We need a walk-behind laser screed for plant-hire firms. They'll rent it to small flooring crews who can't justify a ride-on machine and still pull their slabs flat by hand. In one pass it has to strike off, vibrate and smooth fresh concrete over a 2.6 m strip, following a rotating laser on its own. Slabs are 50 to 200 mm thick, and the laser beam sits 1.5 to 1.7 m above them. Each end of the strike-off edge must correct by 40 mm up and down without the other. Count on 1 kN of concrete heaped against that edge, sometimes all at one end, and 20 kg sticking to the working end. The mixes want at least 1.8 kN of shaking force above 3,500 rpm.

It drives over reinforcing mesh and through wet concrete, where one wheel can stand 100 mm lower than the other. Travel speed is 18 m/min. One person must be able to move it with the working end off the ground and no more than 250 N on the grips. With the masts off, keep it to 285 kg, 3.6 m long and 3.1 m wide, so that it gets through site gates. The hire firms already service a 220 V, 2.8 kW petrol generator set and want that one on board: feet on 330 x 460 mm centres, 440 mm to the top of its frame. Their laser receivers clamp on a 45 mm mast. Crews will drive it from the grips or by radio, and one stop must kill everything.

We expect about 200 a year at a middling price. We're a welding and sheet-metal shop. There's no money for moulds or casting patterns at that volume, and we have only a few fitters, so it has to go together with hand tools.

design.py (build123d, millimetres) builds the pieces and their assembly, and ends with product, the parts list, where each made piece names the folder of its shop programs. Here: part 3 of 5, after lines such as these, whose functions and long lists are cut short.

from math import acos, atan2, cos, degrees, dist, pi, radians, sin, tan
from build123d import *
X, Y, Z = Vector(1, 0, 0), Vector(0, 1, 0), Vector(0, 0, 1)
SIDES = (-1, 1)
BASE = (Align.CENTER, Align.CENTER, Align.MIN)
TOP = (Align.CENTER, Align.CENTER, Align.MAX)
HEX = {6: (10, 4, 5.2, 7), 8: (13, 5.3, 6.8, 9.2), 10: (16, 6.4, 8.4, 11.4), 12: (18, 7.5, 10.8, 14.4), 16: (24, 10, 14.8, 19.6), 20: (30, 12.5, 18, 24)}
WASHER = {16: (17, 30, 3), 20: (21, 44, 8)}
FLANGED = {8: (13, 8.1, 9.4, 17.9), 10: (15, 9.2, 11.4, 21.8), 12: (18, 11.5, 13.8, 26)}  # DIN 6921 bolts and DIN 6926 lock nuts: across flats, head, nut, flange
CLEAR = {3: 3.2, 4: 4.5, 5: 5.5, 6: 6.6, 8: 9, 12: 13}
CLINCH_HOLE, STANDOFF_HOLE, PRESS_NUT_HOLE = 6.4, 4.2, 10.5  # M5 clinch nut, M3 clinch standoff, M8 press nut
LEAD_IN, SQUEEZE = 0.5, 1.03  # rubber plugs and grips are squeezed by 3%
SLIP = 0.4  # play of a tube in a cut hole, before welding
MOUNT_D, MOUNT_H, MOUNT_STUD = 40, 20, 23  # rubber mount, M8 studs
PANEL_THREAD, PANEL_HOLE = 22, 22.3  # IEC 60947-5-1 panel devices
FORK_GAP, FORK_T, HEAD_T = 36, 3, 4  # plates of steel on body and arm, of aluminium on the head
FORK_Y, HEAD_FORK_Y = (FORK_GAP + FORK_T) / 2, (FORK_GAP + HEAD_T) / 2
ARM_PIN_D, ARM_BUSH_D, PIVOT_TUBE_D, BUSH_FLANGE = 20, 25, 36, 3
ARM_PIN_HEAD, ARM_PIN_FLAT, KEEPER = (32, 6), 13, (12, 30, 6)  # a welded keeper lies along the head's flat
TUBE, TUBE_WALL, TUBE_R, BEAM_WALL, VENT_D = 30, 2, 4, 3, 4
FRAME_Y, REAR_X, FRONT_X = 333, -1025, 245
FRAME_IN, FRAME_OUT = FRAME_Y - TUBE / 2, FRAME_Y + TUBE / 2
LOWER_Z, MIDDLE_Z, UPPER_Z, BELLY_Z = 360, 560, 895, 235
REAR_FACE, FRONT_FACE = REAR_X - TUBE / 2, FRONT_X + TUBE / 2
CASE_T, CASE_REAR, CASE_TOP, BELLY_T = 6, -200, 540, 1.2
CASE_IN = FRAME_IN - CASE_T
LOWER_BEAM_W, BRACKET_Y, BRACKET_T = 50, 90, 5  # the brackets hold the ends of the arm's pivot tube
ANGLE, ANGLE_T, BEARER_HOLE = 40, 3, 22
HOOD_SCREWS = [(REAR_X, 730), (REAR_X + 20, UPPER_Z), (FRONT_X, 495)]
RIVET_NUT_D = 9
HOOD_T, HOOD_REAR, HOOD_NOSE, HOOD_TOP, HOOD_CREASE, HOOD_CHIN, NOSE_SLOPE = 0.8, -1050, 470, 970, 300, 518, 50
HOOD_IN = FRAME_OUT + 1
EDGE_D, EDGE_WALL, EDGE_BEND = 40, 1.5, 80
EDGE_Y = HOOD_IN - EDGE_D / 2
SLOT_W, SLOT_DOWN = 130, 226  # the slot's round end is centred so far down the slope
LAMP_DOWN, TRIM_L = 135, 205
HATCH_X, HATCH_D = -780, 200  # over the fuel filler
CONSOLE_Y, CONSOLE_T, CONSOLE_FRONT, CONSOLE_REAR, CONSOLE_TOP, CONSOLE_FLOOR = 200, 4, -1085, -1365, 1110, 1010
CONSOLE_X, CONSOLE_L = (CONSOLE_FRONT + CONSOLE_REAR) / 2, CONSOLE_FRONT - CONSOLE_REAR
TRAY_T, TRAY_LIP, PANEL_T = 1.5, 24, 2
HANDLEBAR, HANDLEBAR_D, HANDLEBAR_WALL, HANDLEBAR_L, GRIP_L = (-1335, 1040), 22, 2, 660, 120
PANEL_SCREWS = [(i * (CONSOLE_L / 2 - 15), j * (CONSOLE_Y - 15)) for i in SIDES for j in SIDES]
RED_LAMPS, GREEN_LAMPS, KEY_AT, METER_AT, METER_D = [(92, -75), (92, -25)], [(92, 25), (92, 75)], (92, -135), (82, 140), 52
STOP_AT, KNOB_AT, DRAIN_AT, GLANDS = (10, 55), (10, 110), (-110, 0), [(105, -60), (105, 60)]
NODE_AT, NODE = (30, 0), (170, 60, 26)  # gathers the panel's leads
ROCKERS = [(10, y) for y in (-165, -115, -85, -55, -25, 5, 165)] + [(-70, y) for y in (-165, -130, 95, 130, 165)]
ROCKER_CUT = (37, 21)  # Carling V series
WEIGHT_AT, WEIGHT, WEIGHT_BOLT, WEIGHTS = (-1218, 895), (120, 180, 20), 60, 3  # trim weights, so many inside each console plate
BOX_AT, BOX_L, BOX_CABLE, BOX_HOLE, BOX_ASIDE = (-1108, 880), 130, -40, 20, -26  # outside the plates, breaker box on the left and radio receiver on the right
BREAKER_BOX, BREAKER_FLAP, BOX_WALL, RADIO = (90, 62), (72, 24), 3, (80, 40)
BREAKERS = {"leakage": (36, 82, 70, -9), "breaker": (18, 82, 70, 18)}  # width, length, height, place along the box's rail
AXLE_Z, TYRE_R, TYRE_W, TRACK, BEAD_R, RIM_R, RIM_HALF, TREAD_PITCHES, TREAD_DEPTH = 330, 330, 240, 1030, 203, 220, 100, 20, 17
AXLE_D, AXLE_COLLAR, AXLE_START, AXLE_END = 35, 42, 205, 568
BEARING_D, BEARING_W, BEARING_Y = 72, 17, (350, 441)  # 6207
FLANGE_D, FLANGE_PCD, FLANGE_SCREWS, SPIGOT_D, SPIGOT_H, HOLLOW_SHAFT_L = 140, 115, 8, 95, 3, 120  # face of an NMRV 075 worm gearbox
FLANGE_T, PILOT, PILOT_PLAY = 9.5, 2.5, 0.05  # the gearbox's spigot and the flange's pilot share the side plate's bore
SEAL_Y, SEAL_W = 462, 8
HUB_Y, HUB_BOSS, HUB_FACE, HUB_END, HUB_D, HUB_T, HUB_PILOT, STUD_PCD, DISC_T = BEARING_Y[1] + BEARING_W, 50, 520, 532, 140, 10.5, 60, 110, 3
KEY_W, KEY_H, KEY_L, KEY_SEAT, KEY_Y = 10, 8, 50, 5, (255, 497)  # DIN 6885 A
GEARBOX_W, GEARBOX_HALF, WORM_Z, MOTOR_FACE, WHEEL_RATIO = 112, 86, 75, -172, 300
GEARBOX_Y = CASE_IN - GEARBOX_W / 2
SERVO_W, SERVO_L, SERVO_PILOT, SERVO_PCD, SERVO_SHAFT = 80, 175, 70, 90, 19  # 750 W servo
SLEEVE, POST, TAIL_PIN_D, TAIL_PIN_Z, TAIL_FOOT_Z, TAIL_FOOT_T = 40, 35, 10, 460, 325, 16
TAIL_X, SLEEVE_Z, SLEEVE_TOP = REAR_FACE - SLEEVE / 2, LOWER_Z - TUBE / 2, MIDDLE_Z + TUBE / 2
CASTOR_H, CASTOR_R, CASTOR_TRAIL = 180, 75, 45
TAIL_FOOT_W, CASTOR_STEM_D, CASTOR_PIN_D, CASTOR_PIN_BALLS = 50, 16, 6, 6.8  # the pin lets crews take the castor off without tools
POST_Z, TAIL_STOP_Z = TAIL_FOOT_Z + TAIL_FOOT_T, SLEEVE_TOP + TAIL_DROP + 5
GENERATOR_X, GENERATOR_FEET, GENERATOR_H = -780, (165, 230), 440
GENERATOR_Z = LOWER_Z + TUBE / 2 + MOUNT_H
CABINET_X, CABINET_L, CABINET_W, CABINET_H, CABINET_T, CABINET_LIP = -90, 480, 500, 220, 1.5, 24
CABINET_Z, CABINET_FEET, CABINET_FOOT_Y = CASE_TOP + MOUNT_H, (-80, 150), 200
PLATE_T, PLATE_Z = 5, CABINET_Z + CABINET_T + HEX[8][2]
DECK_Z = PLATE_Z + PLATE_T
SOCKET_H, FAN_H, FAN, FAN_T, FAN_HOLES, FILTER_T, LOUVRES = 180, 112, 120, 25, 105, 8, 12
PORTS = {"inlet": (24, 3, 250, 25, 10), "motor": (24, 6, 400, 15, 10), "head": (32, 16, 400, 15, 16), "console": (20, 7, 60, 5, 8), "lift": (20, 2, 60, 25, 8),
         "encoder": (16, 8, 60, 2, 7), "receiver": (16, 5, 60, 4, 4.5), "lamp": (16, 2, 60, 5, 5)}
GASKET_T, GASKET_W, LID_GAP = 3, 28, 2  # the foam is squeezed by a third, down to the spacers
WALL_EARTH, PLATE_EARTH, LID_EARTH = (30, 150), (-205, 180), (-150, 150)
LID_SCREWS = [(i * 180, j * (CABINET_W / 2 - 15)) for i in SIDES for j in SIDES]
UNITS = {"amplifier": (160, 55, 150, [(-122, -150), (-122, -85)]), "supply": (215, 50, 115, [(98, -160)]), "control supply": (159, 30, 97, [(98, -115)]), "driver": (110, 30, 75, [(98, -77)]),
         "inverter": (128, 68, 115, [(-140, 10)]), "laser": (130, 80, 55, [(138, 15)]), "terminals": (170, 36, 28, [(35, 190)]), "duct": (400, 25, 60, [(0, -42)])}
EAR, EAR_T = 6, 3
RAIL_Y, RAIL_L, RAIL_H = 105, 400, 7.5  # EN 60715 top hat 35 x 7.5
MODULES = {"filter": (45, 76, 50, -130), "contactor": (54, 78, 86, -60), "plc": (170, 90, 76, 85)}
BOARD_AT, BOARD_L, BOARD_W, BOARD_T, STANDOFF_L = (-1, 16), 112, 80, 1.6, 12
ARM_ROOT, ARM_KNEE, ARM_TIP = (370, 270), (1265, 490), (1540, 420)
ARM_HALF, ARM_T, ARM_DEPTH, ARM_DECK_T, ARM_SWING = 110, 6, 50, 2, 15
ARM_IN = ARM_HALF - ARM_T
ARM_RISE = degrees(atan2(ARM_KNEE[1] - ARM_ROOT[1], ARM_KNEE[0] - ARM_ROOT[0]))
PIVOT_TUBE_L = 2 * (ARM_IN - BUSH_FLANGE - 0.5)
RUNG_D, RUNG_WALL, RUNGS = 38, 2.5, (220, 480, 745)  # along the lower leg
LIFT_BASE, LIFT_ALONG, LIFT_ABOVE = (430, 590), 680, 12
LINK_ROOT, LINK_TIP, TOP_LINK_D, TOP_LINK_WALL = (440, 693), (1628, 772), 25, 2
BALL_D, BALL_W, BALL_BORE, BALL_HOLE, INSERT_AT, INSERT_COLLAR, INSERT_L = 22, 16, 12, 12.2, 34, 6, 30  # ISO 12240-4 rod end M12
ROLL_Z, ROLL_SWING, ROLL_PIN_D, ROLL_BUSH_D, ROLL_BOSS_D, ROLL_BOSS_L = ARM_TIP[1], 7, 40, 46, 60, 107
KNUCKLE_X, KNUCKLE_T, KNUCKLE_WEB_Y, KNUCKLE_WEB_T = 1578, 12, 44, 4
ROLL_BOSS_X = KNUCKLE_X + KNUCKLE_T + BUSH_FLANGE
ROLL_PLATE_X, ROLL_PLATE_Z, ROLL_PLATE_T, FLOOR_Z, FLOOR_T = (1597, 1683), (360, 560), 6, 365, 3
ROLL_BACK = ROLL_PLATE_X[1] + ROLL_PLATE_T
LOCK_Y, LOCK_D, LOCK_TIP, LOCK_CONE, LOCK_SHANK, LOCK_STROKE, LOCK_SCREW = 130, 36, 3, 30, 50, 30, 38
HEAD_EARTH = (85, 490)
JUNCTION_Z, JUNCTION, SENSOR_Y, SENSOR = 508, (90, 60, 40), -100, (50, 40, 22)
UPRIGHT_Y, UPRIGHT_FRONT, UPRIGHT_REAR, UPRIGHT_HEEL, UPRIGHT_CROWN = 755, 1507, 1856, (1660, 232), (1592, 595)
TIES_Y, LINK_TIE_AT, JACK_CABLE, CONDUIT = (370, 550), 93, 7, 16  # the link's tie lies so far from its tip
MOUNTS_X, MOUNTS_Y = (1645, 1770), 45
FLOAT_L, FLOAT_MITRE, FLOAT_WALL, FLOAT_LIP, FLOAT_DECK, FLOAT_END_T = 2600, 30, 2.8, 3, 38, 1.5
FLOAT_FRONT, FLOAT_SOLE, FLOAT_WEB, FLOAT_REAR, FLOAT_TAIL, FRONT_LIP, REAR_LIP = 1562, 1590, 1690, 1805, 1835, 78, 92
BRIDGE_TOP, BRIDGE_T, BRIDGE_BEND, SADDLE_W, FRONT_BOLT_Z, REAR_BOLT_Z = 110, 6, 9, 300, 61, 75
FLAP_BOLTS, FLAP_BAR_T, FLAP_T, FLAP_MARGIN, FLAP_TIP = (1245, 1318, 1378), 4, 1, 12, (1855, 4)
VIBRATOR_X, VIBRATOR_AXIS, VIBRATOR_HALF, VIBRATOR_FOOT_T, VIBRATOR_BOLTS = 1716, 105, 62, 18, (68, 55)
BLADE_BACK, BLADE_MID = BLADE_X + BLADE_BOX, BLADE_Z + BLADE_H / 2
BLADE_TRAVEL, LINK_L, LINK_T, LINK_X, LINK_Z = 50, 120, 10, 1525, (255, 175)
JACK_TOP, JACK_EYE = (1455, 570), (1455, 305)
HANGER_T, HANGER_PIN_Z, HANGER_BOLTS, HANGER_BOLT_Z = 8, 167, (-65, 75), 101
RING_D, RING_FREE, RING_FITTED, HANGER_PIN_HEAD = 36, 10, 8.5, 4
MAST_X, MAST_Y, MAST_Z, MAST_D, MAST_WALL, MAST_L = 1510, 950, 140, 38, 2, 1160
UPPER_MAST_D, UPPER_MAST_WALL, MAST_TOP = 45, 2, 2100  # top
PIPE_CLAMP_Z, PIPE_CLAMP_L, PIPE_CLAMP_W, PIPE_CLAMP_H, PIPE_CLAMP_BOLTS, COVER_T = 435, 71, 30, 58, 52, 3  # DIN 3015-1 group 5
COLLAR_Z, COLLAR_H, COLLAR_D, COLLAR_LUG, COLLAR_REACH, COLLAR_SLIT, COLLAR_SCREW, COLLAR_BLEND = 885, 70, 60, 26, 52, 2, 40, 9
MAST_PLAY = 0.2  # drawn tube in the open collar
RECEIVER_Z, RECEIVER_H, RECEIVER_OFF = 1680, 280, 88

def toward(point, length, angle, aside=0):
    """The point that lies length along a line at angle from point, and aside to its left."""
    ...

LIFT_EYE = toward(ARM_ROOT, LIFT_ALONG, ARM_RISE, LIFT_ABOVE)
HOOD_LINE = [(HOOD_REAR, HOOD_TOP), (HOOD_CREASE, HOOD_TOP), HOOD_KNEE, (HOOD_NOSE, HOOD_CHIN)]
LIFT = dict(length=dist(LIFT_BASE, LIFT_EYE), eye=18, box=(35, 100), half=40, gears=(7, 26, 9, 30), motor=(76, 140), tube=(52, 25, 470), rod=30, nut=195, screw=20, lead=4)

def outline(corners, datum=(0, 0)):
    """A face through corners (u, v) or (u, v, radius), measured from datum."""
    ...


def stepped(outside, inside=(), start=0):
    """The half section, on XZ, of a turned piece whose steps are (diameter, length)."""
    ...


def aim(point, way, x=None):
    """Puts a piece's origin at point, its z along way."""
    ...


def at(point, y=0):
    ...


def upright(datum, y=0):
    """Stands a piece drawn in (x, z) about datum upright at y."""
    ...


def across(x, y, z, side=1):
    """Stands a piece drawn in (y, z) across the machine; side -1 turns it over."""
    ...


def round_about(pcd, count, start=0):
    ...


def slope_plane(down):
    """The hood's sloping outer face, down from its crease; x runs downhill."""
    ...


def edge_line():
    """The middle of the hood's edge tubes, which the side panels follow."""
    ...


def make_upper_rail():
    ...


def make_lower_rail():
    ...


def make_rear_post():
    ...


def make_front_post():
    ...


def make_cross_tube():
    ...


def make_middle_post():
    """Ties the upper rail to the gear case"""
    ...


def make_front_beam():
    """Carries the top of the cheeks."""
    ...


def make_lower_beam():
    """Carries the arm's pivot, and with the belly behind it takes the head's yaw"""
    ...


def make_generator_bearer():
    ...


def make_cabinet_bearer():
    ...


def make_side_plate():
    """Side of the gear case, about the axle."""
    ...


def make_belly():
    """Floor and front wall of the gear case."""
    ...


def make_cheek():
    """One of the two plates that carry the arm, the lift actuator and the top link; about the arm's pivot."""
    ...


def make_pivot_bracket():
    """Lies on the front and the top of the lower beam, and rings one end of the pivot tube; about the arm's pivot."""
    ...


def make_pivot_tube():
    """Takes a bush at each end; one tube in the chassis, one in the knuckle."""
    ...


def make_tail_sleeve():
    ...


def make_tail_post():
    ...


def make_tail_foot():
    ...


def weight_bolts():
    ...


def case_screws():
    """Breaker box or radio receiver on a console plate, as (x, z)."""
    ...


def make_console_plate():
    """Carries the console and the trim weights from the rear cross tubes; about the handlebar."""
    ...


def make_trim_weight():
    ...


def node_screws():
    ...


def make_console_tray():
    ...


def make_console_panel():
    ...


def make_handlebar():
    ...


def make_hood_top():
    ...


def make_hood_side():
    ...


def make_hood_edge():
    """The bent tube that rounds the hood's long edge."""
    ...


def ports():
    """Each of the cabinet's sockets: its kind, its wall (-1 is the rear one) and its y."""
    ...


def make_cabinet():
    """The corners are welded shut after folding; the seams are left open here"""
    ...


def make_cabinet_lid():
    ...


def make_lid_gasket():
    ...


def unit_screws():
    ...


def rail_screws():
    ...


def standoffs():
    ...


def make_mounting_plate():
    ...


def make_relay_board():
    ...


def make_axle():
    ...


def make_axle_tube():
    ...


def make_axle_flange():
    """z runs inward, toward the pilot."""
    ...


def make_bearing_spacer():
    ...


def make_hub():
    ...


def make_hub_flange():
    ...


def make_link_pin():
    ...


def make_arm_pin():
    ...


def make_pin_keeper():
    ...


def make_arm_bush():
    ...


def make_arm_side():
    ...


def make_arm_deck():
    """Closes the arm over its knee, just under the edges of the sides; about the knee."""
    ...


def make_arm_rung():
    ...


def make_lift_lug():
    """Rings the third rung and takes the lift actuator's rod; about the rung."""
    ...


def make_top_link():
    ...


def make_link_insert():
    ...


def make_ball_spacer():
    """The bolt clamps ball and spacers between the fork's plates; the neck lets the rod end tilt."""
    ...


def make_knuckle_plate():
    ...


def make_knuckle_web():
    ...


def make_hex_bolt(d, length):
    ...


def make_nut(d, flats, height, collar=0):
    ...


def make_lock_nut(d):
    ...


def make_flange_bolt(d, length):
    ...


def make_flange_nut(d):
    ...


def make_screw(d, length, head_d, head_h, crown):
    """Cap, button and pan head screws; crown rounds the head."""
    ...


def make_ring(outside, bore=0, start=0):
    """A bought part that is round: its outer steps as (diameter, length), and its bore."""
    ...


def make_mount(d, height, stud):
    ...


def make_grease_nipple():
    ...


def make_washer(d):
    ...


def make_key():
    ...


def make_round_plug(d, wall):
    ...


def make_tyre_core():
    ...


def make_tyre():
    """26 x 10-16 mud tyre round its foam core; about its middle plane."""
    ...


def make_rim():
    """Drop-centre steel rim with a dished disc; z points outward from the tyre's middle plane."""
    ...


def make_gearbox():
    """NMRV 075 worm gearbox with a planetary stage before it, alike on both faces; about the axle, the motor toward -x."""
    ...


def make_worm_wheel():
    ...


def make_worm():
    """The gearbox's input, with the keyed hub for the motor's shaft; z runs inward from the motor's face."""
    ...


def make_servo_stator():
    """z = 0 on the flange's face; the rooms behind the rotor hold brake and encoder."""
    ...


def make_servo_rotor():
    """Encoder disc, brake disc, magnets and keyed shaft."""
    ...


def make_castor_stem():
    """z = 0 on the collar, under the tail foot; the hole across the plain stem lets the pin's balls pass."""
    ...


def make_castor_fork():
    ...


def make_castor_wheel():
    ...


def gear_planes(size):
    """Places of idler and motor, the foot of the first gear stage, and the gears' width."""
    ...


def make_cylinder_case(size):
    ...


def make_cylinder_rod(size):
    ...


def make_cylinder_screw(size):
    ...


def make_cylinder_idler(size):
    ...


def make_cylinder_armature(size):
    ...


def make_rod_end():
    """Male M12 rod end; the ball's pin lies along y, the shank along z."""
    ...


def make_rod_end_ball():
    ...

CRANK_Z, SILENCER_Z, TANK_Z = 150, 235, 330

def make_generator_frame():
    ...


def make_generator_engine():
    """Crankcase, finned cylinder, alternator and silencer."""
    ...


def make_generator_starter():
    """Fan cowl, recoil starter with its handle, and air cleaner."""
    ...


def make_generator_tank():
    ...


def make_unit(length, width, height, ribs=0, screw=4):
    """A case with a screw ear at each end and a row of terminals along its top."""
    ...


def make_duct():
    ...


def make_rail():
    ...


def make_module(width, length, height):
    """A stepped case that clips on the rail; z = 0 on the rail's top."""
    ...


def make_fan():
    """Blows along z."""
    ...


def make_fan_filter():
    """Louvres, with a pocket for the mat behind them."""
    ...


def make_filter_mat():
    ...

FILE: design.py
def contacts(kind):
    """The places of a connector's poles, and their diameter."""
    shell, poles, _, amperes, _ = PORTS[kind]
    inner = poles // 3 if poles > 8 else 0
    return round_about(0.55 * shell, poles - inner) + round_about(0.25 * shell, inner), 3 if amperes > 15 else 1.5 if amperes > 5 else 1


def make_socket(kind):
    """z = 0 on the wall's outer face."""
    shell, (poles, d) = PORTS[kind][0], contacts(kind)
    with BuildPart() as socket:
        revolve(stepped([(shell, 10), (shell + 6, 3), (shell, 11)], start=-10), Axis.Z)
        with Locations((0, 0, 14)):
            if kind == "inlet":
                Cylinder(shell / 2 - 2, 8, align=TOP, mode=Mode.SUBTRACT)
            with Locations(*poles):
                Cylinder(d / 2, 8, align=TOP, mode=Mode.ADD if kind == "inlet" else Mode.SUBTRACT)
    return socket.part


def make_plug(kind):
    """Keyed round plug with a threaded coupling ring, and a tail that seals on its cable; z = 0 on the wall."""
    (shell, *_, lead), (poles, d) = PORTS[kind], contacts(kind)
    with BuildPart() as plug:
        revolve(stepped([(shell + 6, 18), (shell, 22), (lead + 7, 10)], start=5), Axis.Z)
        Cylinder(shell / 2, 15, align=BASE, mode=Mode.SUBTRACT)
        with Locations((0, 0, 15)):
            if kind == "inlet":
                Cylinder(shell / 2 - 2.1, 8, align=TOP)
            with Locations(*poles):
                Cylinder(d / 2, 8, align=TOP, mode=Mode.SUBTRACT if kind == "inlet" else Mode.ADD)
    return plug.part


def make_shell_nut(shell):
    return make_nut(shell, shell + 4, 4)


def make_breaker_box():
    """Rail, a front that leaves only the breakers' noses free, a gland at the bottom and one in the back; x points up."""
    wide, deep = BREAKER_BOX
    with BuildPart() as box:
        add(make_unit(BOX_L, wide, deep))
        with Locations((0, 0, BOX_WALL)):
            Box(BOX_L - 2 * BOX_WALL, wide - 2 * BOX_WALL, deep - 2 * BOX_WALL, align=BASE, mode=Mode.SUBTRACT)
            Box(27, wide - 20, RAIL_H, align=BASE)
        with Locations((0, 0, BOX_WALL + RAIL_H)):
            Box(35, wide - 20, 1, align=TOP)
        with Locations((0, 0, deep)):
            Box(46, 55, BOX_WALL, align=TOP, mode=Mode.SUBTRACT)
        with Locations(aim((-BOX_L / 2, BOX_ASIDE, deep / 2), -X), aim((BOX_CABLE, 0, 0), -Z)):
            Cylinder(BOX_HOLE / 2 - 1, 18, align=BASE)
    return box.part


def make_breaker_flap():
    """About its hinge; it hangs toward -x."""
    size, deep = BREAKER_FLAP
    with BuildPart() as flap:
        with Locations((-size / 2, 0)):
            Box(size, size, deep, align=BASE)
            Box(size - 4, size - 4, deep - 2, align=BASE, mode=Mode.SUBTRACT)
    return flap.part


def make_radio():
    """Receiver with its aerial at the bottom and a gland in the back; x points up."""
    with BuildPart() as radio:
        add(make_unit(BOX_L, *RADIO))
        with Locations(aim((BOX_CABLE, 0, 0), -Z)):
            Cylinder(BOX_HOLE / 2 - 1, 18, align=BASE)
        with Locations(aim((-BOX_L / 2, BOX_ASIDE, RADIO[1] - 10), -X)):
            Cone(6, 4, 90, align=BASE)
    return radio.part


def make_snap_in(hole, depth, above):
    """A round panel device with a barb behind the panel; above: its steps over the panel."""
    with BuildPart() as device:
        revolve(Plane.XZ * outline([(0, -depth), (hole / 2 - 0.1, -depth), (hole / 2 - 0.1, -PANEL_T - 5), (hole / 2 + 0.4, -PANEL_T - 0.05), (hole / 2 - 0.1, -PANEL_T - 0.05), (hole / 2 - 0.1, 0), (0, 0)]), Axis.Z)
        revolve(stepped(above), Axis.Z)
        fillet(device.edges().group_by(Axis.Z)[-1], above[-1][1] / 2)
    return device.part


def make_control(above):
    """Key switch, stop button or speed knob on a threaded bush."""
    with BuildPart() as device:
        revolve(stepped([(20, 26), (PANEL_THREAD, 12), *above], start=-38), Axis.Z)
        fillet(device.edges().group_by(Axis.Z)[-1], 3)
    return device.part


def make_rocker():
    long, wide = ROCKER_CUT[0] / 2 - 0.1, ROCKER_CUT[1] - 0.2
    with BuildPart() as rocker:
        half = [(long, -32), (long, -PANEL_T - 5), (long + 0.5, -PANEL_T - 0.05), (long, -PANEL_T - 0.05), (long, 0), (24, 0), (24, 9, 2)]
        extrude(Plane.XZ * outline(half + [(0, 6, 40)] + [(-p[0], *p[1:]) for p in half[::-1]]), wide / 2, both=True)
        Box(49, 25, 2, align=BASE)
    return rocker.part


def make_grip():
    with BuildPart() as grip:
        revolve(stepped([(38, 6), (31, GRIP_L - 14), (36, 8)]), Axis.Z)
        Cylinder(HANDLEBAR_D / SQUEEZE / 2, GRIP_L - 5, align=BASE, mode=Mode.SUBTRACT)
    return grip.part


def make_edge_trim():
    """Grips a sheet whose edge lies along z and which runs on toward +y."""
    with BuildPart() as trim:
        with BuildSketch():
            with Locations((0, 2.5)):
                RectangleRounded(5, 9, 1.8)
            Rectangle(HOOD_T - 0.2, 9, align=(Align.CENTER, Align.MIN), mode=Mode.SUBTRACT)
        extrude(amount=TRIM_L)
    return trim.part


def make_tie(tube, lead):
    """Round a tube on z, and a cable that lies on it toward +x."""
    reach, turn = (tube + lead) / 2, degrees(acos((tube - lead) / (tube + lead)))
    with BuildPart() as tie:
        with BuildSketch():
            for grown, mode in ((1.2, Mode.ADD), (0, Mode.SUBTRACT)):
                Circle(tube / 2 + grown, mode=mode)
                with Locations((reach, 0)):
                    Circle(lead / 2 + grown, mode=mode)
                add(outline([toward((x, 0), d / 2 + grown, s * turn) for x, d, s in ((0, tube, 1), (0, tube, -1), (reach, lead, -1), (reach, lead, 1))]), mode=mode)
        extrude(amount=2.4, both=True)
    return tie.part


def make_hatch():
    """Snap-in hatch over the fuel filler."""
    r = HATCH_D / 2 - 0.1
    with BuildPart() as hatch:
        revolve(Plane.XZ * outline([(0, 1), (r - 2, 1), (r - 2, -9), (r - 0.5, -9), (r + 0.6, -HOOD_T - 0.05), (r, -HOOD_T - 0.05), (r, 0), (r + 18, 0), (r + 14, 4), (0, 4)]), Axis.Z)
    return hatch.part


LAMP_FACE = (30, 56)  # ahead of and above the foot of the stud


def lamp_face(depth=0):
    """The lamp's upright front, or a plane depth behind it, seen from the foot of its stud."""
    return Plane(Rot(0, -NOSE_SLOPE, 0) * across(LAMP_FACE[0] - depth, 0, LAMP_FACE[1]))


def make_lamp():
    """Work lamp with cooling fins, on a hollow stud that lies along z."""
    with BuildPart() as lamp:
        revolve(stepped([(10, 18), (26, 12)], start=-18), Axis.Z)
        with Locations(lamp_face(20)), Locations((0, -43)):
            Box(26, 14, 14)
        with BuildSketch(lamp_face(34)):
            RectangleRounded(124, 78, 10)
        extrude(amount=34)
        with Locations(lamp_face(34)), Locations((0, 6)), GridLocations(12, 0, 9, 1):
            Box(3, 50, 28)
        with BuildSketch(lamp_face(4)):
            RectangleRounded(110, 64, 6)
        extrude(amount=4, mode=Mode.SUBTRACT)
    return lamp.part


def make_lamp_lens():
    with BuildPart() as lens:
        with BuildSketch():
            RectangleRounded(110, 64, 6)
        extrude(amount=3)
        with Locations((0, 0, 3)), GridLocations(34, 30, 3, 2):
            Cone(13, 7, 3, align=BASE)
    return lens.part


def make_junction_box():
    length, width, height = JUNCTION
    with BuildPart() as box:
        add(make_unit(*JUNCTION))
        with Locations((0, -12, height)), GridLocations(28, 0, 3, 1):
            Cylinder(9, 16, align=BASE)
        with Locations(aim((0, width / 2, height / 2), Y)):
            Cylinder(12, 18, align=BASE)
    return box.part


def make_pipe_clamp_half():
    """z = 0 on the clamp's middle plane; the mast lies along y."""
    with BuildPart() as half:
        with BuildSketch(Plane.XY.offset(0.5)):
            RectangleRounded(PIPE_CLAMP_L, PIPE_CLAMP_W, 6)
            with GridLocations(PIPE_CLAMP_BOLTS, 0, 2, 1):
                Circle(CLEAR[6] / 2, mode=Mode.SUBTRACT)
        extrude(amount=PIPE_CLAMP_H / 2 - 0.5)
        Cylinder(MAST_D / 2, 40, rotation=(90, 0, 0), mode=Mode.SUBTRACT)
    return half.part


def make_clamp_cover():
    with BuildPart() as cover:
        with BuildSketch():
            RectangleRounded(PIPE_CLAMP_L - 5, PIPE_CLAMP_W, 6)
            with GridLocations(PIPE_CLAMP_BOLTS, 0, 2, 1):
                Circle(7 / 2, mode=Mode.SUBTRACT)
        extrude(amount=COVER_T)
    return cover.part


def make_clamp_lever():
    with BuildPart() as lever:
        revolve(stepped([(6, 25), (13, 24)], start=-25), Axis.Z)
        with Locations(aim((0, 0, 17), (1, 0, 0.25))):
            Cone(5.5, 4.5, 62, align=BASE)
    return lever.part


def make_receiver():
    """Case of a 360 degree laser receiver with its mast clamp; about the mast, the case toward -x."""
    middle = RECEIVER_H / 2
    with BuildPart() as case:
        with Locations((-RECEIVER_OFF, 0, 0), (-RECEIVER_OFF, 0, RECEIVER_H - 30)):
            Cylinder(44, 30, align=BASE)
        with Locations((-RECEIVER_OFF + 51, 0, 0)):
            Box(22, 54, RECEIVER_H, align=BASE)
        with Locations((-RECEIVER_OFF, 0, 0)):
            Cylinder(11, 36, align=TOP)
        with BuildSketch(Plane.XY.offset(middle)):
            RectangleRounded(84, 68, 12)
        extrude(amount=30, both=True)
        Cylinder(UPPER_MAST_D / 2 + MAST_PLAY, RECEIVER_H, align=BASE, mode=Mode.SUBTRACT)
        with Locations(aim((0, 0, middle), X)):
            Cylinder(10 / 2, 50, align=BASE, mode=Mode.SUBTRACT)
    return case.part


def make_star_knob():
    with BuildPart() as knob:
        revolve(stepped([(10, 30), (20, 12), (50, 16)]), Axis.Z)
        with PolarLocations(29, 7):
            Cylinder(8, 60, align=BASE, mode=Mode.SUBTRACT)
    return knob.part


# ================================================================ places
def outward(s, y, x=0, z=0):
    """On the axle, or beside it by x and z, y from the middle, on side s."""
    return aim((x, s * y, AXLE_Z + z), Y * s, X)


def cylinder_place(base, eye, y=0):
    way = (at(eye) - at(base)).normalized()
    return aim(at(base, y), way, Y.cross(way))


def fork(point, y, s, t):
    """The outer face, on side s, of a fork with plates t thick, and the fork's width."""
    return aim(at(point, y + s * (FORK_GAP / 2 + t)), Y * s), FORK_GAP + 2 * t


def behind(place, depth):
    """Looks the other way from depth below place: where the nut of a bolt stands."""
    return place * aim((0, 0, -depth), -Z)


def lift_length(swing):
    """Between the lift actuator's pins, with the arm raised by swing."""
    return dist(LIFT_BASE, toward(ARM_ROOT, LIFT_ALONG, ARM_RISE + swing, LIFT_ABOVE))


def in_cabinet(x, y, z):
    return Pos(CABINET_X + x, y, z)


def on_console(point, z=0, way=Z):
    return aim((CONSOLE_X + point[0], point[1], CONSOLE_TOP + z), way)


def on_roll_axis(x, y=0, z=0, way=X):
    return aim((x, y, ROLL_Z + z), way, Y)


def on_mast(s, z):
    return Pos(MAST_X, s * MAST_Y, z)


def pair(name, k):
    return f"{name}-{k}"


def ids(name, *numbers):
    """The copies first to last of a piece, or 1 to last."""
    first, last = (1, *numbers)[-2:] if numbers else (1, 1)
    return [pair(name, k) for k in range(first, last + 1)]


def of(k, *names, each=1):
    """Side k's share of the copies of these pieces."""
    return [copy for name in names for copy in ids(name, (k - 1) * each + 1, k * each)]


def put(copies, way=None, travel=60, *then):
    """A step of the order. then: further moves outward, after the first."""
    step = {"put": [copies] if isinstance(copies, str) else copies}
    if then:
        return step | {"path": [way * travel, *then]}
    return step | ({"from": way, "travel": travel} if way else {})


def group(name, *steps):
    return {"group": name, "steps": list(steps)}


def joined(how, first, second):
    """Joins each of the first copies to each of the second."""
    return [[a, b, how] for a in first for b in second]


def paired(how, first, second):
    return [[a, b, how] for a, b in zip(first, second)]


def made(name, material, finish):
    return {name: {"folder": name.lower().replace(" ", "_"), "material": material, "finish": finish}}


def bought(name, what, finish=None, grams=None, material=None, threads=None):
    facts = {"bought": what, "finish": finish, "grams": grams, "material": material, "threads": threads}
    return {name: {key: value for key, value in facts.items() if value}}


def thread(d, pitch, start, end, male=False):
    """start and end are points, or heights on the piece's z axis."""
    start, end = [p if isinstance(p, tuple) else (0, 0, p) for p in (start, end)]
    return {"male": male, "d": d, "pitch": pitch, "from": start, "to": end}


def hinge(name, on, moves, point, axis=Y, **more):
    return {"name": name, "type": "hinge", "on": on, "moves": moves, "at": point, "axis": axis, **more}


def slide(name, on, moves, point, axis, limits, **more):
    return {"name": name, "type": "slide", "on": on, "moves": moves, "at": point, "axis": axis, "range": limits, **more}


def cable(d, body, *corners, finish="black rubber"):
    """Follows corners, each rounded as widely as its legs allow; a body's name among them holds for those after it."""
    spots = []
    for corner in corners:
        if isinstance(corner, str):
            body = corner
        else:
            spots.append((body, Vector(corner)))
    legs = [b - a for (_, a), (_, b) in zip(spots, spots[1:])]
    room = [min(leg.length / (2 - (k in (0, len(legs) - 1))), 15 * d) for k, leg in enumerate(legs)]
    marks = [(*spots[0], legs[0])]
    for k, (body, spot) in enumerate(spots[1:-1]):
        run = min(room[k:k + 2])
        marks += [(body, spot - legs[k].normalized() * run, legs[k]), (body, spot + legs[k + 1].normalized() * run, legs[k + 1])]
    marks.append((*spots[-1], legs[-1]))
    return {"d": d, "finish": finish, "through": [[body, spot, way.normalized()] for k, (body, spot, way) in enumerate(marks) if k == 0 or (spot - marks[k - 1][1]).length > 0.5]}


def spiral(d, r, pitch, mast, lead, middle, tail):
    """A stretched spiral cable from the chassis to a mast: the corners of its two plain ends, and points on its middle line."""
    line = Edge.make_spline([Vector(p) for p in (lead[-1], *middle, tail[0])])
    quarters, marks = 4 * round(line.length / pitch), []
    for k in range(2, quarters - 1):
        along, swing = line % (k / quarters), min(k / 4, 1, (quarters - k) / 4) * r
        out = along.cross(Z).normalized().rotate(Axis((0, 0, 0), along), 90 * k)
        marks.append([("frame", "arm", mast)[3 * k // quarters], line @ (k / quarters) + out * swing, (along * pitch / (2 * pi) + along.cross(out) * swing).normalized()])
    first = cable(d, "frame", *lead)
    return first | {"through": first["through"] + marks + cable(d, mast, *tail)["through"]}


def loom(d, level, start, end, finish="black rubber"):
    """Between two terminals, each a point and the way it faces: straight out of both, and across at height level."""
    elbows = [Vector(p.X, p.Y, level) if way.Z else p + way * 5 * d for p, way in (start, end)]
    return cable(d, "frame", start[0], *elbows, end[0], finish=finish)


if __name__ == "__main__":
    PAIRS = ((1, -1, "right"), (2, 1, "left"))
    bolt_m8x20, nut_m8, flange_nuts = make_flange_bolt(8, 20), make_lock_nut(8), {d: make_flange_nut(d) for d in FLANGED}
    nut_m16, nut_m20 = make_lock_nut(16), make_lock_nut(20)
    pan_m4, button_m5, cap_m6 = make_screw(4, 8, 8, 3.1, 1.7), make_screw(5, 12, 9.5, 2.75, 2.3), make_screw(6, 20, 10, 6, 0.6)
    clinch_nut, press_nut = make_ring([(CLINCH_HOLE, 0.9), (8.7, 2)], 5, -0.9), make_ring([(PRESS_NUT_HOLE, 2.5), (19, 7)], 8, -2.5)
    mount, earth_bolt, nut_m6 = make_mount(MOUNT_D, MOUNT_H, MOUNT_STUD), make_hex_bolt(6, 20), make_lock_nut(6)
    signal_lamp = make_snap_in(PANEL_HOLE, 36, [(29, 3), (26, 12)])

    def copies(piece, places):
        return [place * piece for place in places]

    generator_feet = [(GENERATOR_X + i * GENERATOR_FEET[0], j * GENERATOR_FEET[1]) for i in SIDES for j in SIDES]
    cabinet_feet = [(CABINET_X + x, s * CABINET_FOOT_Y) for x in CABINET_FEET for s in SIDES]
    float_feet = [(x, s * UPRIGHT_Y + j * MOUNTS_Y) for s in SIDES for x in MOUNTS_X for j in SIDES]
    sockets = {kind: [aim((CABINET_X + s * CABINET_L / 2, y, CABINET_Z + SOCKET_H), X * s) for port, s, y in ports() if port == kind] for kind in PORTS}
    shell_nuts = {shell: [(s, aim((CABINET_X + s * (CABINET_L / 2 - CABINET_T), y, CABINET_Z + SOCKET_H), -X * s)) for kind, s, y in ports() if PORTS[kind][0] == shell] for shell, *_ in PORTS.values()}
    lid_z, console_floor = CABINET_Z + CABINET_H + LID_GAP, CONSOLE_FLOOR - CONSOLE_TOP
    earths = [aim((CABINET_X - CABINET_L / 2, WALL_EARTH[0], CABINET_Z + WALL_EARTH[1]), -X), Pos(cabinet_feet[0][0], 0, CASE_TOP), in_cabinet(*LID_EARTH, lid_z + CABINET_T), across(ROLL_BACK, *HEAD_EARTH)]
    fans = [aim((CABINET_X, s * (CABINET_W / 2 - CABINET_T), CABINET_Z + FAN_H), -Y * s) for s in SIDES]
    radio, breaker_box = [aim(at(BOX_AT, s * (CONSOLE_Y + CONSOLE_T)), Y * s, Z) for s in SIDES]
    box_flap, stack = breaker_box * Pos(BREAKER_FLAP[0] / 2, 0, BREAKER_BOX[1]), WEIGHTS * WEIGHT[2]
    breakers = {name: breaker_box * Pos(0, size[3], BOX_WALL + RAIL_H) * Rot(0, 0, 90) for name, size in BREAKERS.items()}
    node = on_console(NODE_AT, console_floor + TRAY_T) * Rot(0, 0, 90)
    units = {name: [in_cabinet(x, y, DECK_Z) for x, y in unit[3]] for name, unit in UNITS.items()}
    modules = {name: in_cabinet(module[3], RAIL_Y, DECK_Z + RAIL_H) for name, module in MODULES.items()}
    motors = [aim((MOTOR_FACE, s * GEARBOX_Y, AXLE_Z + WORM_Z), X) for s in SIDES]
    generator, castor, hood = Pos(GENERATOR_X, 0, GENERATOR_Z), Pos(TAIL_X, 0, TAIL_FOOT_Z), Pos(at(HOOD_LINE[1]))
    lamp = slope_plane(LAMP_DOWN)
    rungs = [toward(ARM_ROOT, along, ARM_RISE) for along in RUNGS]
    link_way = (at(LINK_TIP) - at(LINK_ROOT)).normalized()
    rod_ends = [aim(at(p), link_way * s, Y.cross(link_way * s)) for p, s in ((LINK_ROOT, 1), (LINK_TIP, -1))]
    lift, jacks = cylinder_place(LIFT_BASE, LIFT_EYE), [cylinder_place(JACK_TOP, JACK_EYE, s * UPRIGHT_Y) for s in SIDES]
    guide_pins = [JACK_TOP, (LINK_X, LINK_Z[0]), (LINK_X, LINK_Z[1]), JACK_EYE, (LINK_X - LINK_L, LINK_Z[0]), (LINK_X - LINK_L, LINK_Z[1])]
    # a fork is the place of its bolt's head, and the bolt's grip
    forks = [fork(p, 0, -1, FORK_T) for p in (LIFT_BASE, LIFT_EYE)] + [fork(p, s * UPRIGHT_Y, s, HEAD_T) for s in SIDES for p in guide_pins]
    ball_forks = [fork(LINK_ROOT, 0, -1, FORK_T), fork(LINK_TIP, 0, -1, HEAD_T)]
    arm_pins = [aim(at(p, -ARM_HALF), Y, (at(ARM_KNEE) - at(p)).normalized()) for p in (ARM_ROOT, ARM_TIP)]
    hanger_pins = [across(BLADE_BACK - RING_FITTED, s * UPRIGHT_Y, HANGER_PIN_Z) for s in SIDES]
    strip_way = degrees(atan2(UPRIGHT_HEEL[1] - UPRIGHT_CROWN[1], UPRIGHT_HEEL[0] - UPRIGHT_CROWN[0]))
    strip_along = at(toward((0, 0), 1, strip_way))
    float_up = [Vector(0, s * sin(radians(FLOAT_MITRE)), cos(radians(FLOAT_MITRE))) for s in SIDES]
    float_out = [X.cross(up) * -s for up, s in zip(float_up, SIDES)]
    vibrator = aim((VIBRATOR_X, 0, BRIDGE_TOP + VIBRATOR_AXIS), -Y, X)
    lock = on_roll_axis(ROLL_BACK, LOCK_Y)
    collars = [on_mast(s, COLLAR_Z) * Rot(0, 0, 90 - 90 * s) for s in SIDES]
    flap_face = FLOAT_REAR + FLAP_BAR_T

    assembly = Compound(children=[
        # chassis
        *copies(make_upper_rail(), [aim((REAR_FACE, s * FRAME_Y, UPPER_Z), X, Y * s) for s in SIDES]),  # Upper rail
        *copies(make_lower_rail(), [aim((REAR_FACE + TUBE, s * FRAME_Y, LOWER_Z), X) for s in SIDES]),  # Lower rail
        *copies(make_rear_post(), [aim((REAR_X, s * FRAME_Y, LOWER_Z - TUBE / 2), Z, Y * s) for s in SIDES]),  # Rear post
        *copies(make_front_post(), [aim((FRONT_X, s * FRAME_Y, BELLY_Z), Z, Y * s) for s in SIDES]),  # Front post
        *copies(make_middle_post(), [Pos(CASE_REAR + TUBE / 2, s * FRAME_Y, LOWER_Z + TUBE / 2) for s in SIDES]),  # Middle post
        *copies(make_cross_tube(), [aim((REAR_X, -FRAME_IN, z), Y, -Z) for z in (LOWER_Z, MIDDLE_Z, UPPER_Z)]),  # Cross tube
        aim((FRONT_X, -FRAME_IN, UPPER_Z), Y, -Z) * make_front_beam(),  # Front beam-1
        aim((FRONT_FACE - LOWER_BEAM_W / 2, -CASE_IN, BELLY_Z + TUBE / 2), Y, -Z) * make_lower_beam(),  # Lower beam-1
        *copies(make_generator_bearer(), [aim((x - BEARER_HOLE, 0, GENERATOR_Z - MOUNT_H), Y) for x, _ in generator_feet[::2]]),  # Generator bearer
        *copies(make_cabinet_bearer(), [aim((x - BEARER_HOLE, 0, CASE_TOP), Y) for x, _ in cabinet_feet[::2]]),  # Cabinet bearer
        *copies(make_side_plate(), [upright((0, AXLE_Z), s * (CASE_IN + CASE_T / 2)) for s in SIDES]),  # Side plate
        upright((0, BELLY_Z)) * make_belly(),  # Belly-1
        *copies(make_cheek(), [upright(ARM_ROOT, s * FORK_Y) for s in SIDES]),  # Cheek
        *copies(make_pivot_bracket(), [upright(ARM_ROOT, s * BRACKET_Y) for s in SIDES]),  # Pivot bracket
        *copies(make_pivot_tube(), [aim(at(p, -PIVOT_TUBE_L / 2), Y, Z) for p in (ARM_ROOT, ARM_TIP)]),  # Pivot tube
        *copies(make_grease_nipple(), [Pos(at(p) + Z * PIVOT_TUBE_D / 2) for p in (ARM_ROOT, ARM_TIP)] + [on_roll_axis(ROLL_BOSS_X + ROLL_BOSS_L / 2, 0, ROLL_BOSS_D / 2, Z)]),  # Grease nipple

        *copies(make_ring([(RIVET_NUT_D, 13), (13, 1)], 6, -13), [aim(at(p, s * FRAME_OUT), Y * s) for s in SIDES for p in HOOD_SCREWS]),  # Rivet nut
        # wheel drives
        *copies(make_gearbox(), [Pos(0, s * GEARBOX_Y, AXLE_Z) for s in SIDES]),  # Gearbox
        *copies(make_worm_wheel(), [outward(s, GEARBOX_Y) for s in SIDES]),  # Worm wheel
        *copies(make_worm(), motors),  # Worm
        *copies(make_servo_stator(), motors),  # Servo stator
        *copies(make_servo_rotor(), motors),  # Servo rotor
        *copies(cap_m6, [m * aim((u, v, -8), -Z) for m in motors for u, v in round_about(SERVO_PCD, 4, 45)]),  # Servo screw
        *copies(make_axle_tube(), [outward(s, FRAME_IN) for s in SIDES]),  # Axle tube
        *copies(make_axle_flange(), [outward(s, FRAME_IN + FLANGE_T) * Rot(180, 0, 0) for s in SIDES]),  # Axle flange
        *copies(make_screw(8, 30, 13, 8, 0.8), [outward(s, FRAME_IN + FLANGE_T, *p) for s in SIDES for p in round_about(FLANGE_PCD, FLANGE_SCREWS)]),  # Flange screw
        *copies(make_ring([(BEARING_D, BEARING_W)], 47.1), [outward(s, y) for s in SIDES for y in BEARING_Y]),  # Bearing outer
        *copies(make_ring([(47, BEARING_W)], AXLE_D), [outward(s, y) for s in SIDES for y in BEARING_Y]),  # Bearing inner
        *copies(make_bearing_spacer(), [outward(s, BEARING_Y[0] + BEARING_W) for s in SIDES]),  # Bearing spacer
        *copies(make_ring([(BEARING_D, SEAL_W)], HUB_BOSS - 0.4), [outward(s, SEAL_Y) for s in SIDES]),  # Lip seal
        *copies(make_axle(), [outward(s, AXLE_START) for s in SIDES]),  # Axle
        *copies(make_key(), [outward(s, y, AXLE_D / 2 - KEY_SEAT) for s in SIDES for y in KEY_Y]),  # Key
        *copies(make_hub(), [outward(s, HUB_Y) for s in SIDES]),  # Hub
        *copies(make_hub_flange(), [outward(s, HUB_FACE - HUB_T) for s in SIDES]),  # Hub flange
        *copies(make_hex_bolt(12, 35), [outward(s, HUB_FACE - HUB_T, *p) * Rot(180, 0, 0) for s in SIDES for p in round_about(STUD_PCD, 4, 45)]),  # Wheel stud
        *copies(make_washer(20), [outward(s, HUB_END) for s in SIDES]),  # Hub washer
        *copies(nut_m20, [outward(s, HUB_END + WASHER[20][2]) for s in SIDES]),  # Hub nut
        *copies(make_rim(), [outward(s, TRACK / 2) for s in SIDES]),  # Rim
        *copies(make_tyre(), [outward(s, TRACK / 2) for s in SIDES]),  # Tyre
        *copies(make_tyre_core(), [outward(s, TRACK / 2) for s in SIDES]),  # Tyre core
        *copies(make_lock_nut(12), [outward(s, HUB_FACE + DISC_T, *p) for s in SIDES for p in round_about(STUD_PCD, 4, 45)]),  # Wheel nut
        # tail wheel
        Pos(TAIL_X, 0, SLEEVE_Z) * make_tail_sleeve(),  # Tail sleeve-1
        Pos(TAIL_X, 0, POST_Z) * make_tail_post(),  # Tail post-1
        castor * make_tail_foot(),  # Tail foot-1
        castor * make_castor_stem(),  # Castor stem-1
        castor * aim((-TAIL_FOOT_W / 2, 0, TAIL_FOOT_T / 2), -X) * make_ring([(CASTOR_PIN_BALLS, 3), (CASTOR_PIN_D - 0.05, TAIL_FOOT_W + 0.1), (14, 10), (24, 4)], start=-TAIL_FOOT_W - 3.1),  # Castor pin-1
        castor * make_castor_fork(),  # Castor fork-1
        castor * aim((CASTOR_TRAIL, 0, CASTOR_R - CASTOR_H), Y) * make_castor_wheel(),  # Castor wheel-1
        aim((TAIL_X - SLEEVE / 2, 0, TAIL_PIN_Z), -X) * make_ring([(TAIL_PIN_D - 0.05, 48), (16, 16), (30, 10)], start=-48),  # Tail pin-1
        aim((TAIL_X, -POST / 2, TAIL_STOP_Z), -Y) * make_screw(6, 45, 10, 6, 0.6),  # Tail stop-1
        aim((TAIL_X, POST / 2, TAIL_STOP_Z), Y) * nut_m6,  # Tail stop nut-1
        # generator set
        *copies(mount, [Pos(x, y, GENERATOR_Z - MOUNT_H) for x, y in generator_feet]),  # Generator mount
        *copies(nut_m8, [aim((x, y, z), way) for z, way in ((GENERATOR_Z - MOUNT_H - ANGLE_T, -Z), (GENERATOR_Z + 3, Z)) for x, y in generator_feet]),  # Generator nut
        generator * make_generator_frame(),  # Generator frame-1
        generator * make_generator_engine(),  # Generator engine-1
        generator * make_generator_starter(),  # Generator starter-1
        generator * Pos(0, 0, TANK_Z) * make_generator_tank(),  # Generator tank-1
        generator * aim((-224, 110, TANK_Z - 52), -X) * make_ring([(34, 14), (44, 18), (20, 14)], start=-14),  # Mains plug-1
        # cabinet
        in_cabinet(0, 0, CABINET_Z) * make_cabinet(),  # Cabinet-1
        in_cabinet(0, 0, lid_z) * make_cabinet_lid(),  # Cabinet lid-1
        in_cabinet(0, 0, lid_z) * make_lid_gasket(),  # Lid gasket-1
        *copies(make_ring([(15, LID_GAP)], 5.3), [in_cabinet(x, y, lid_z - LID_GAP) for x, y in LID_SCREWS]),  # Lid spacer
        *copies(make_ring([(10, 1)], 5.3), [in_cabinet(x, y, lid_z + CABINET_T) for x, y in LID_SCREWS]),  # Lid washer
        *copies(earth_bolt, earths),  # Earth bolt
        *copies(nut_m6, [behind(bolt, t) for bolt, t in zip(earths, (CABINET_T, ANGLE_T, CABINET_T, ROLL_PLATE_T))]),  # Earth nut
        *copies(clinch_nut, [in_cabinet(x, y, CABINET_Z + CABINET_H - CABINET_T) * Rot(180, 0, 0) for x, y in LID_SCREWS]),  # Lid nut
        *copies(button_m5, [in_cabinet(x, y, lid_z + CABINET_T + 1) for x, y in LID_SCREWS]),  # Lid screw
        *copies(press_nut, [aim((x, y, CASE_TOP - ANGLE_T), -Z) for x, y in cabinet_feet]),  # Bearer nut
        *copies(mount, [Pos(x, y, CASE_TOP) for x, y in cabinet_feet]),  # Cabinet mount
        *copies(make_nut(8, HEX[8][0], HEX[8][2]), [Pos(x, y, CABINET_Z + CABINET_T) for x, y in cabinet_feet]),  # Spacing nut
        *copies(flange_nuts[8], [Pos(x, y, DECK_Z) for x, y in cabinet_feet]),  # Cabinet nut
        in_cabinet(0, 0, PLATE_Z) * make_mounting_plate(),  # Mounting plate-1
        *copies(make_unit(*UNITS["amplifier"][:3], 9), units["amplifier"]),  # Servo amplifier
        *copies(make_unit(*UNITS["supply"][:3], 9), units["supply"]),  # Power supply
        *copies(make_unit(*UNITS["control supply"][:3], 7), units["control supply"]),  # Control supply
        *copies(make_unit(*UNITS["driver"][:3], 4), units["driver"]),  # Lift driver
        *copies(make_unit(*UNITS["inverter"][:3], 6), units["inverter"]),  # Inverter
        *copies(make_unit(*UNITS["laser"][:3], 3), units["laser"]),  # Laser controller
        *copies(make_unit(*UNITS["terminals"][:3], 12), units["terminals"]),  # Terminal strip
        *copies(make_duct(), units["duct"]),  # Duct
        in_cabinet(0, RAIL_Y, DECK_Z) * make_rail(),  # Rail-1
        *copies(pan_m4, [in_cabinet(x, y, DECK_Z + EAR_T) for x, y in unit_screws()] + [in_cabinet(x, y, DECK_Z + 1) for x, y in rail_screws()]),  # Unit screw
        in_cabinet(*PLATE_EARTH, DECK_Z) * pan_m4,  # Earth screw-1
        modules["filter"] * make_module(*MODULES["filter"][:3]),  # Mains filter-1
        modules["contactor"] * make_module(*MODULES["contactor"][:3]),  # Contactor-1
        modules["plc"] * make_module(*MODULES["plc"][:3]),  # Controller-1
        *copies(make_ring([(STANDOFF_HOLE, STANDOFF_L)], 3), [in_cabinet(x, y, PLATE_Z) for x, y in standoffs()]),  # Standoff
        in_cabinet(*BOARD_AT, PLATE_Z + STANDOFF_L) * make_relay_board(),  # Relay board-1
        *copies(make_screw(3, 6, 5.6, 2.4, 1.3), [in_cabinet(x, y, PLATE_Z + STANDOFF_L + BOARD_T) for x, y in standoffs()]),  # Board screw
        *copies(make_fan(), [fans[0], fans[1] * aim(Z * FAN_T, -Z)]),  # Fan
        *copies(make_fan_filter(), [behind(fan, CABINET_T) for fan in fans]),  # Fan filter
        *copies(make_filter_mat(), [behind(fan, CABINET_T) for fan in fans]),  # Filter mat
        *copies(make_screw(4, 20, 8, 3.1, 1.7), [fan * aim((i * FAN_HOLES / 2, j * FAN_HOLES / 2, -CABINET_T - FILTER_T), -Z) for fan in fans for i in SIDES for j in SIDES]),  # Fan screw
        *copies(make_socket("inlet"), sockets["inlet"]),  # Inlet socket
        *copies(make_plug("inlet"), sockets["inlet"]),  # Inlet plug
        *copies(make_socket("motor"), sockets["motor"]),  # Motor socket
        *copies(make_plug("motor"), sockets["motor"]),  # Motor plug
        *copies(make_socket("encoder"), sockets["encoder"]),  # Encoder socket
        *copies(make_plug("encoder"), sockets["encoder"]),  # Encoder plug
        *copies(make_socket("console"), sockets["console"]),  # Console socket
        *copies(make_plug("console"), sockets["console"]),  # Console plug
        *copies(make_socket("head"), sockets["head"]),  # Head socket
        *copies(make_plug("head"), sockets["head"]),  # Head plug
        *copies(make_socket("lift"), sockets["lift"]),  # Lift socket
        *copies(make_plug("lift"), sockets["lift"]),  # Lift plug
        *copies(make_socket("receiver"), sockets["receiver"]),  # Receiver socket
        *copies(make_plug("receiver"), sockets["receiver"]),  # Receiver plug
        *copies(make_socket("lamp"), sockets["lamp"]),  # Lamp socket
        *copies(make_plug("lamp"), sockets["lamp"]),  # Lamp plug
        *copies(make_shell_nut(16), [place for _, place in shell_nuts[16]]),  # Socket nut M16
        *copies(make_shell_nut(20), [place for _, place in shell_nuts[20]]),  # Socket nut M20
        *copies(make_shell_nut(24), [place for _, place in shell_nuts[24]]),  # Socket nut M24
        *copies(make_shell_nut(32), [place for _, place in shell_nuts[32]]),  # Socket nut M32
        # console
        *copies(make_console_plate(), [upright(HANDLEBAR, s * (CONSOLE_Y + CONSOLE_T / 2)) for s in SIDES]),  # Console plate
        Pos(CONSOLE_X, 0, CONSOLE_FLOOR) * make_console_tray(),  # Console tray-1
        aim(at(HANDLEBAR, -HANDLEBAR_L / 2), Y) * make_handlebar(),  # Handlebar-1
        *copies(make_grip(), [aim(at(HANDLEBAR, s * (HANDLEBAR_L / 2 - GRIP_L + 5)), Y * s) for s in SIDES]),  # Grip
        *copies(clinch_nut, [on_console(p, -PANEL_T - TRAY_T, -Z) for p in PANEL_SCREWS]),  # Console nut
        *copies(make_trim_weight(), [upright(WEIGHT_AT, s * (CONSOLE_Y - (k + 0.5) * WEIGHT[2])) for s in SIDES for k in range(WEIGHTS)]),  # Trim weight
        *copies(make_flange_bolt(12, stack + 20), [aim(at(p, s * (CONSOLE_Y + CONSOLE_T)), Y * s) for s in SIDES for p in weight_bolts()]),  # Weight bolt
        *copies(flange_nuts[12], [aim(at(p, s * (CONSOLE_Y - stack)), -Y * s) for s in SIDES for p in weight_bolts()]),  # Weight nut
        radio * make_radio(),  # Radio receiver-1
        breaker_box * make_breaker_box(),  # Breaker box-1
        box_flap * make_breaker_flap(),  # Breaker flap-1
        breakers["leakage"] * make_module(*BREAKERS["leakage"][:3]),  # Leakage breaker-1
        breakers["breaker"] * make_module(*BREAKERS["breaker"][:3]),  # Circuit breaker-1
        *copies(pan_m4, [aim(at(p, s * (CONSOLE_Y + CONSOLE_T + EAR_T)), Y * s) for s in SIDES for p in case_screws()]),  # Case screw
        *copies(make_ring([(16, 8), (21, 19), (17, 6)], 9, -8), [on_console(p, console_floor, -Z) for p in GLANDS]),  # Gland
        *copies(make_nut(16, 22, 5), [on_console(p, console_floor + TRAY_T) for p in GLANDS]),  # Gland nut
        node * make_unit(*NODE, 12, 5),  # Panel node-1
        *copies(clinch_nut, [on_console(p, console_floor, -Z) for p in node_screws()]),  # Node nut
        *copies(button_m5, [on_console(p, console_floor + TRAY_T + EAR_T) for p in node_screws()]),  # Node screw
        on_console((0, 0)) * make_console_panel(),  # Console panel-1
        *copies(button_m5, [on_console(p) for p in PANEL_SCREWS]),  # Console screw
        *copies(make_rocker(), [on_console(p) for p in ROCKERS]),  # Rocker
        *copies(signal_lamp, [on_console(p) for p in RED_LAMPS]),  # Red lamp
        *copies(signal_lamp, [on_console(p) for p in GREEN_LAMPS]),  # Green lamp
        on_console(METER_AT) * make_snap_in(METER_D, 40, [(58, 7)]),  # Meter-1
        on_console(KEY_AT) * make_control([(29, 14)]),  # Key switch-1
        on_console(STOP_AT) * make_control([(29, 8), (20, 8), (40, 12)]),  # Stop button-1
        on_console(KNOB_AT) * make_control([(30, 4), (20, 18)]),  # Speed knob-1
        *copies(make_nut(PANEL_THREAD, 26, 4), [on_console(p, -PANEL_T, -Z) for p in (KEY_AT, STOP_AT, KNOB_AT)]),  # Control nut
        # hood
        hood * make_hood_top(),  # Hood top-1
        *copies(make_hood_edge(), [upright(HOOD_LINE[1], s * EDGE_Y) for s in SIDES]),  # Hood edge
        *copies(make_hood_side(), [upright(HOOD_LINE[1], s * (HOOD_IN + HOOD_T / 2)) for s in SIDES]),  # Hood side
        *copies(make_round_plug(EDGE_D, EDGE_WALL), [aim(at(edge_line()[end], s * EDGE_Y), way) for end, way in ((0, -X), (-1, -Z)) for s in SIDES]),  # Edge plug
        *copies(make_edge_trim(), [aim((HOOD_NOSE - HOOD_T / 2, s * SLOT_W / 2, HOOD_CHIN + 2), Z, X * s) for s in SIDES]),  # Edge trim
        *copies(make_hex_bolt(6, 16), [aim(at(p, s * (HOOD_IN + HOOD_T)), Y * s) for s in SIDES for p in HOOD_SCREWS]),  # Hood screw
        Pos(HATCH_X, 0, HOOD_TOP) * make_hatch(),  # Hatch-1
        lamp.location * make_lamp(),  # Lamp-1
        lamp.location * lamp_face(4).location * make_lamp_lens(),  # Lamp lens-1
        aim(lamp.origin - lamp.z_dir * HOOD_T, -lamp.z_dir) * make_lock_nut(10),  # Lamp nut-1
        # arm, lift actuator and top link
        *copies(make_arm_side(), [upright(ARM_ROOT, s * (ARM_HALF - ARM_T / 2)) for s in SIDES]),  # Arm side
        Pos(at(ARM_KNEE)) * make_arm_deck(),  # Arm deck-1
        *copies(make_arm_rung(), [aim(at(p, -ARM_IN), Y, -Z) for p in rungs]),  # Arm rung
        *copies(make_lift_lug(), [upright(rungs[2], s * FORK_Y) for s in SIDES]),  # Lift lug
        *copies(make_arm_bush(), [aim(at(p, s * PIVOT_TUBE_L / 2), -Y * s) for p in (ARM_ROOT, ARM_TIP) for s in SIDES]),  # Arm bush
        *copies(make_arm_pin(), arm_pins),  # Arm pin
        *copies(make_pin_keeper(), [pin * Pos(ARM_PIN_FLAT + (SLIP + KEEPER[0]) / 2, 0) for pin in arm_pins]),  # Pin keeper
        *copies(make_washer(16), [pin * Pos(0, 0, 2 * ARM_HALF + 0.5) for pin in arm_pins]),  # Arm washer
        *copies(nut_m16, [pin * Pos(0, 0, 2 * ARM_HALF + 0.5 + WASHER[16][2]) for pin in arm_pins]),  # Arm nut
        lift * make_cylinder_case(LIFT),  # Lift case-1
        lift * make_cylinder_rod(LIFT),  # Lift rod-1
        lift * make_cylinder_screw(LIFT),  # Lift screw-1
        lift * Pos(gear_planes(LIFT)[0], 0) * make_cylinder_idler(LIFT),  # Lift idler-1
        lift * Pos(gear_planes(LIFT)[1], 0) * make_cylinder_armature(LIFT),  # Lift armature-1
        rod_ends[0] * Pos(0, 0, INSERT_AT + INSERT_COLLAR) * make_top_link(),  # Top link-1
        *copies(make_link_insert(), [end * Pos(0, 0, INSERT_AT) for end in rod_ends]),  # Link insert
        aim(at(LINK_TIP) - link_way * LINK_TIE_AT, link_way, -Y) * make_tie(TOP_LINK_D, CONDUIT),  # Link tie-1
        *copies(make_nut(12, HEX[12][0], 6), [end * Pos(0, 0, INSERT_AT - 6) for end in rod_ends]),  # Jam nut
        *copies(make_rod_end(), rod_ends),  # Rod end
        *copies(make_rod_end_ball(), [aim(at(p), Y) for p in (LINK_ROOT, LINK_TIP)]),  # Rod end ball
        *copies(make_ball_spacer(), [aim(at(p, s * BALL_W / 2), Y * s) for p in (LINK_ROOT, LINK_TIP) for s in SIDES]),  # Ball spacer
        *copies(make_flange_bolt(12, 65), [place for place, _ in ball_forks]),  # Ball bolt
        *copies(flange_nuts[12], [behind(place, grip) for place, grip in ball_forks]),  # Ball nut
        *copies(make_link_pin(), [behind(place, grip / 2) for place, grip in forks]),  # Link pin
        *copies(make_flange_bolt(10, 60), [place for place, _ in forks]),  # Link bolt
        *copies(flange_nuts[10], [behind(place, grip) for place, grip in forks]),  # Link nut
        # knuckle and roll joint
        on_roll_axis(KNUCKLE_X) * make_knuckle_plate(),  # Knuckle plate-1
        *copies(make_knuckle_web(), [upright(ARM_TIP, s * KNUCKLE_WEB_Y) for s in SIDES]),  # Knuckle web
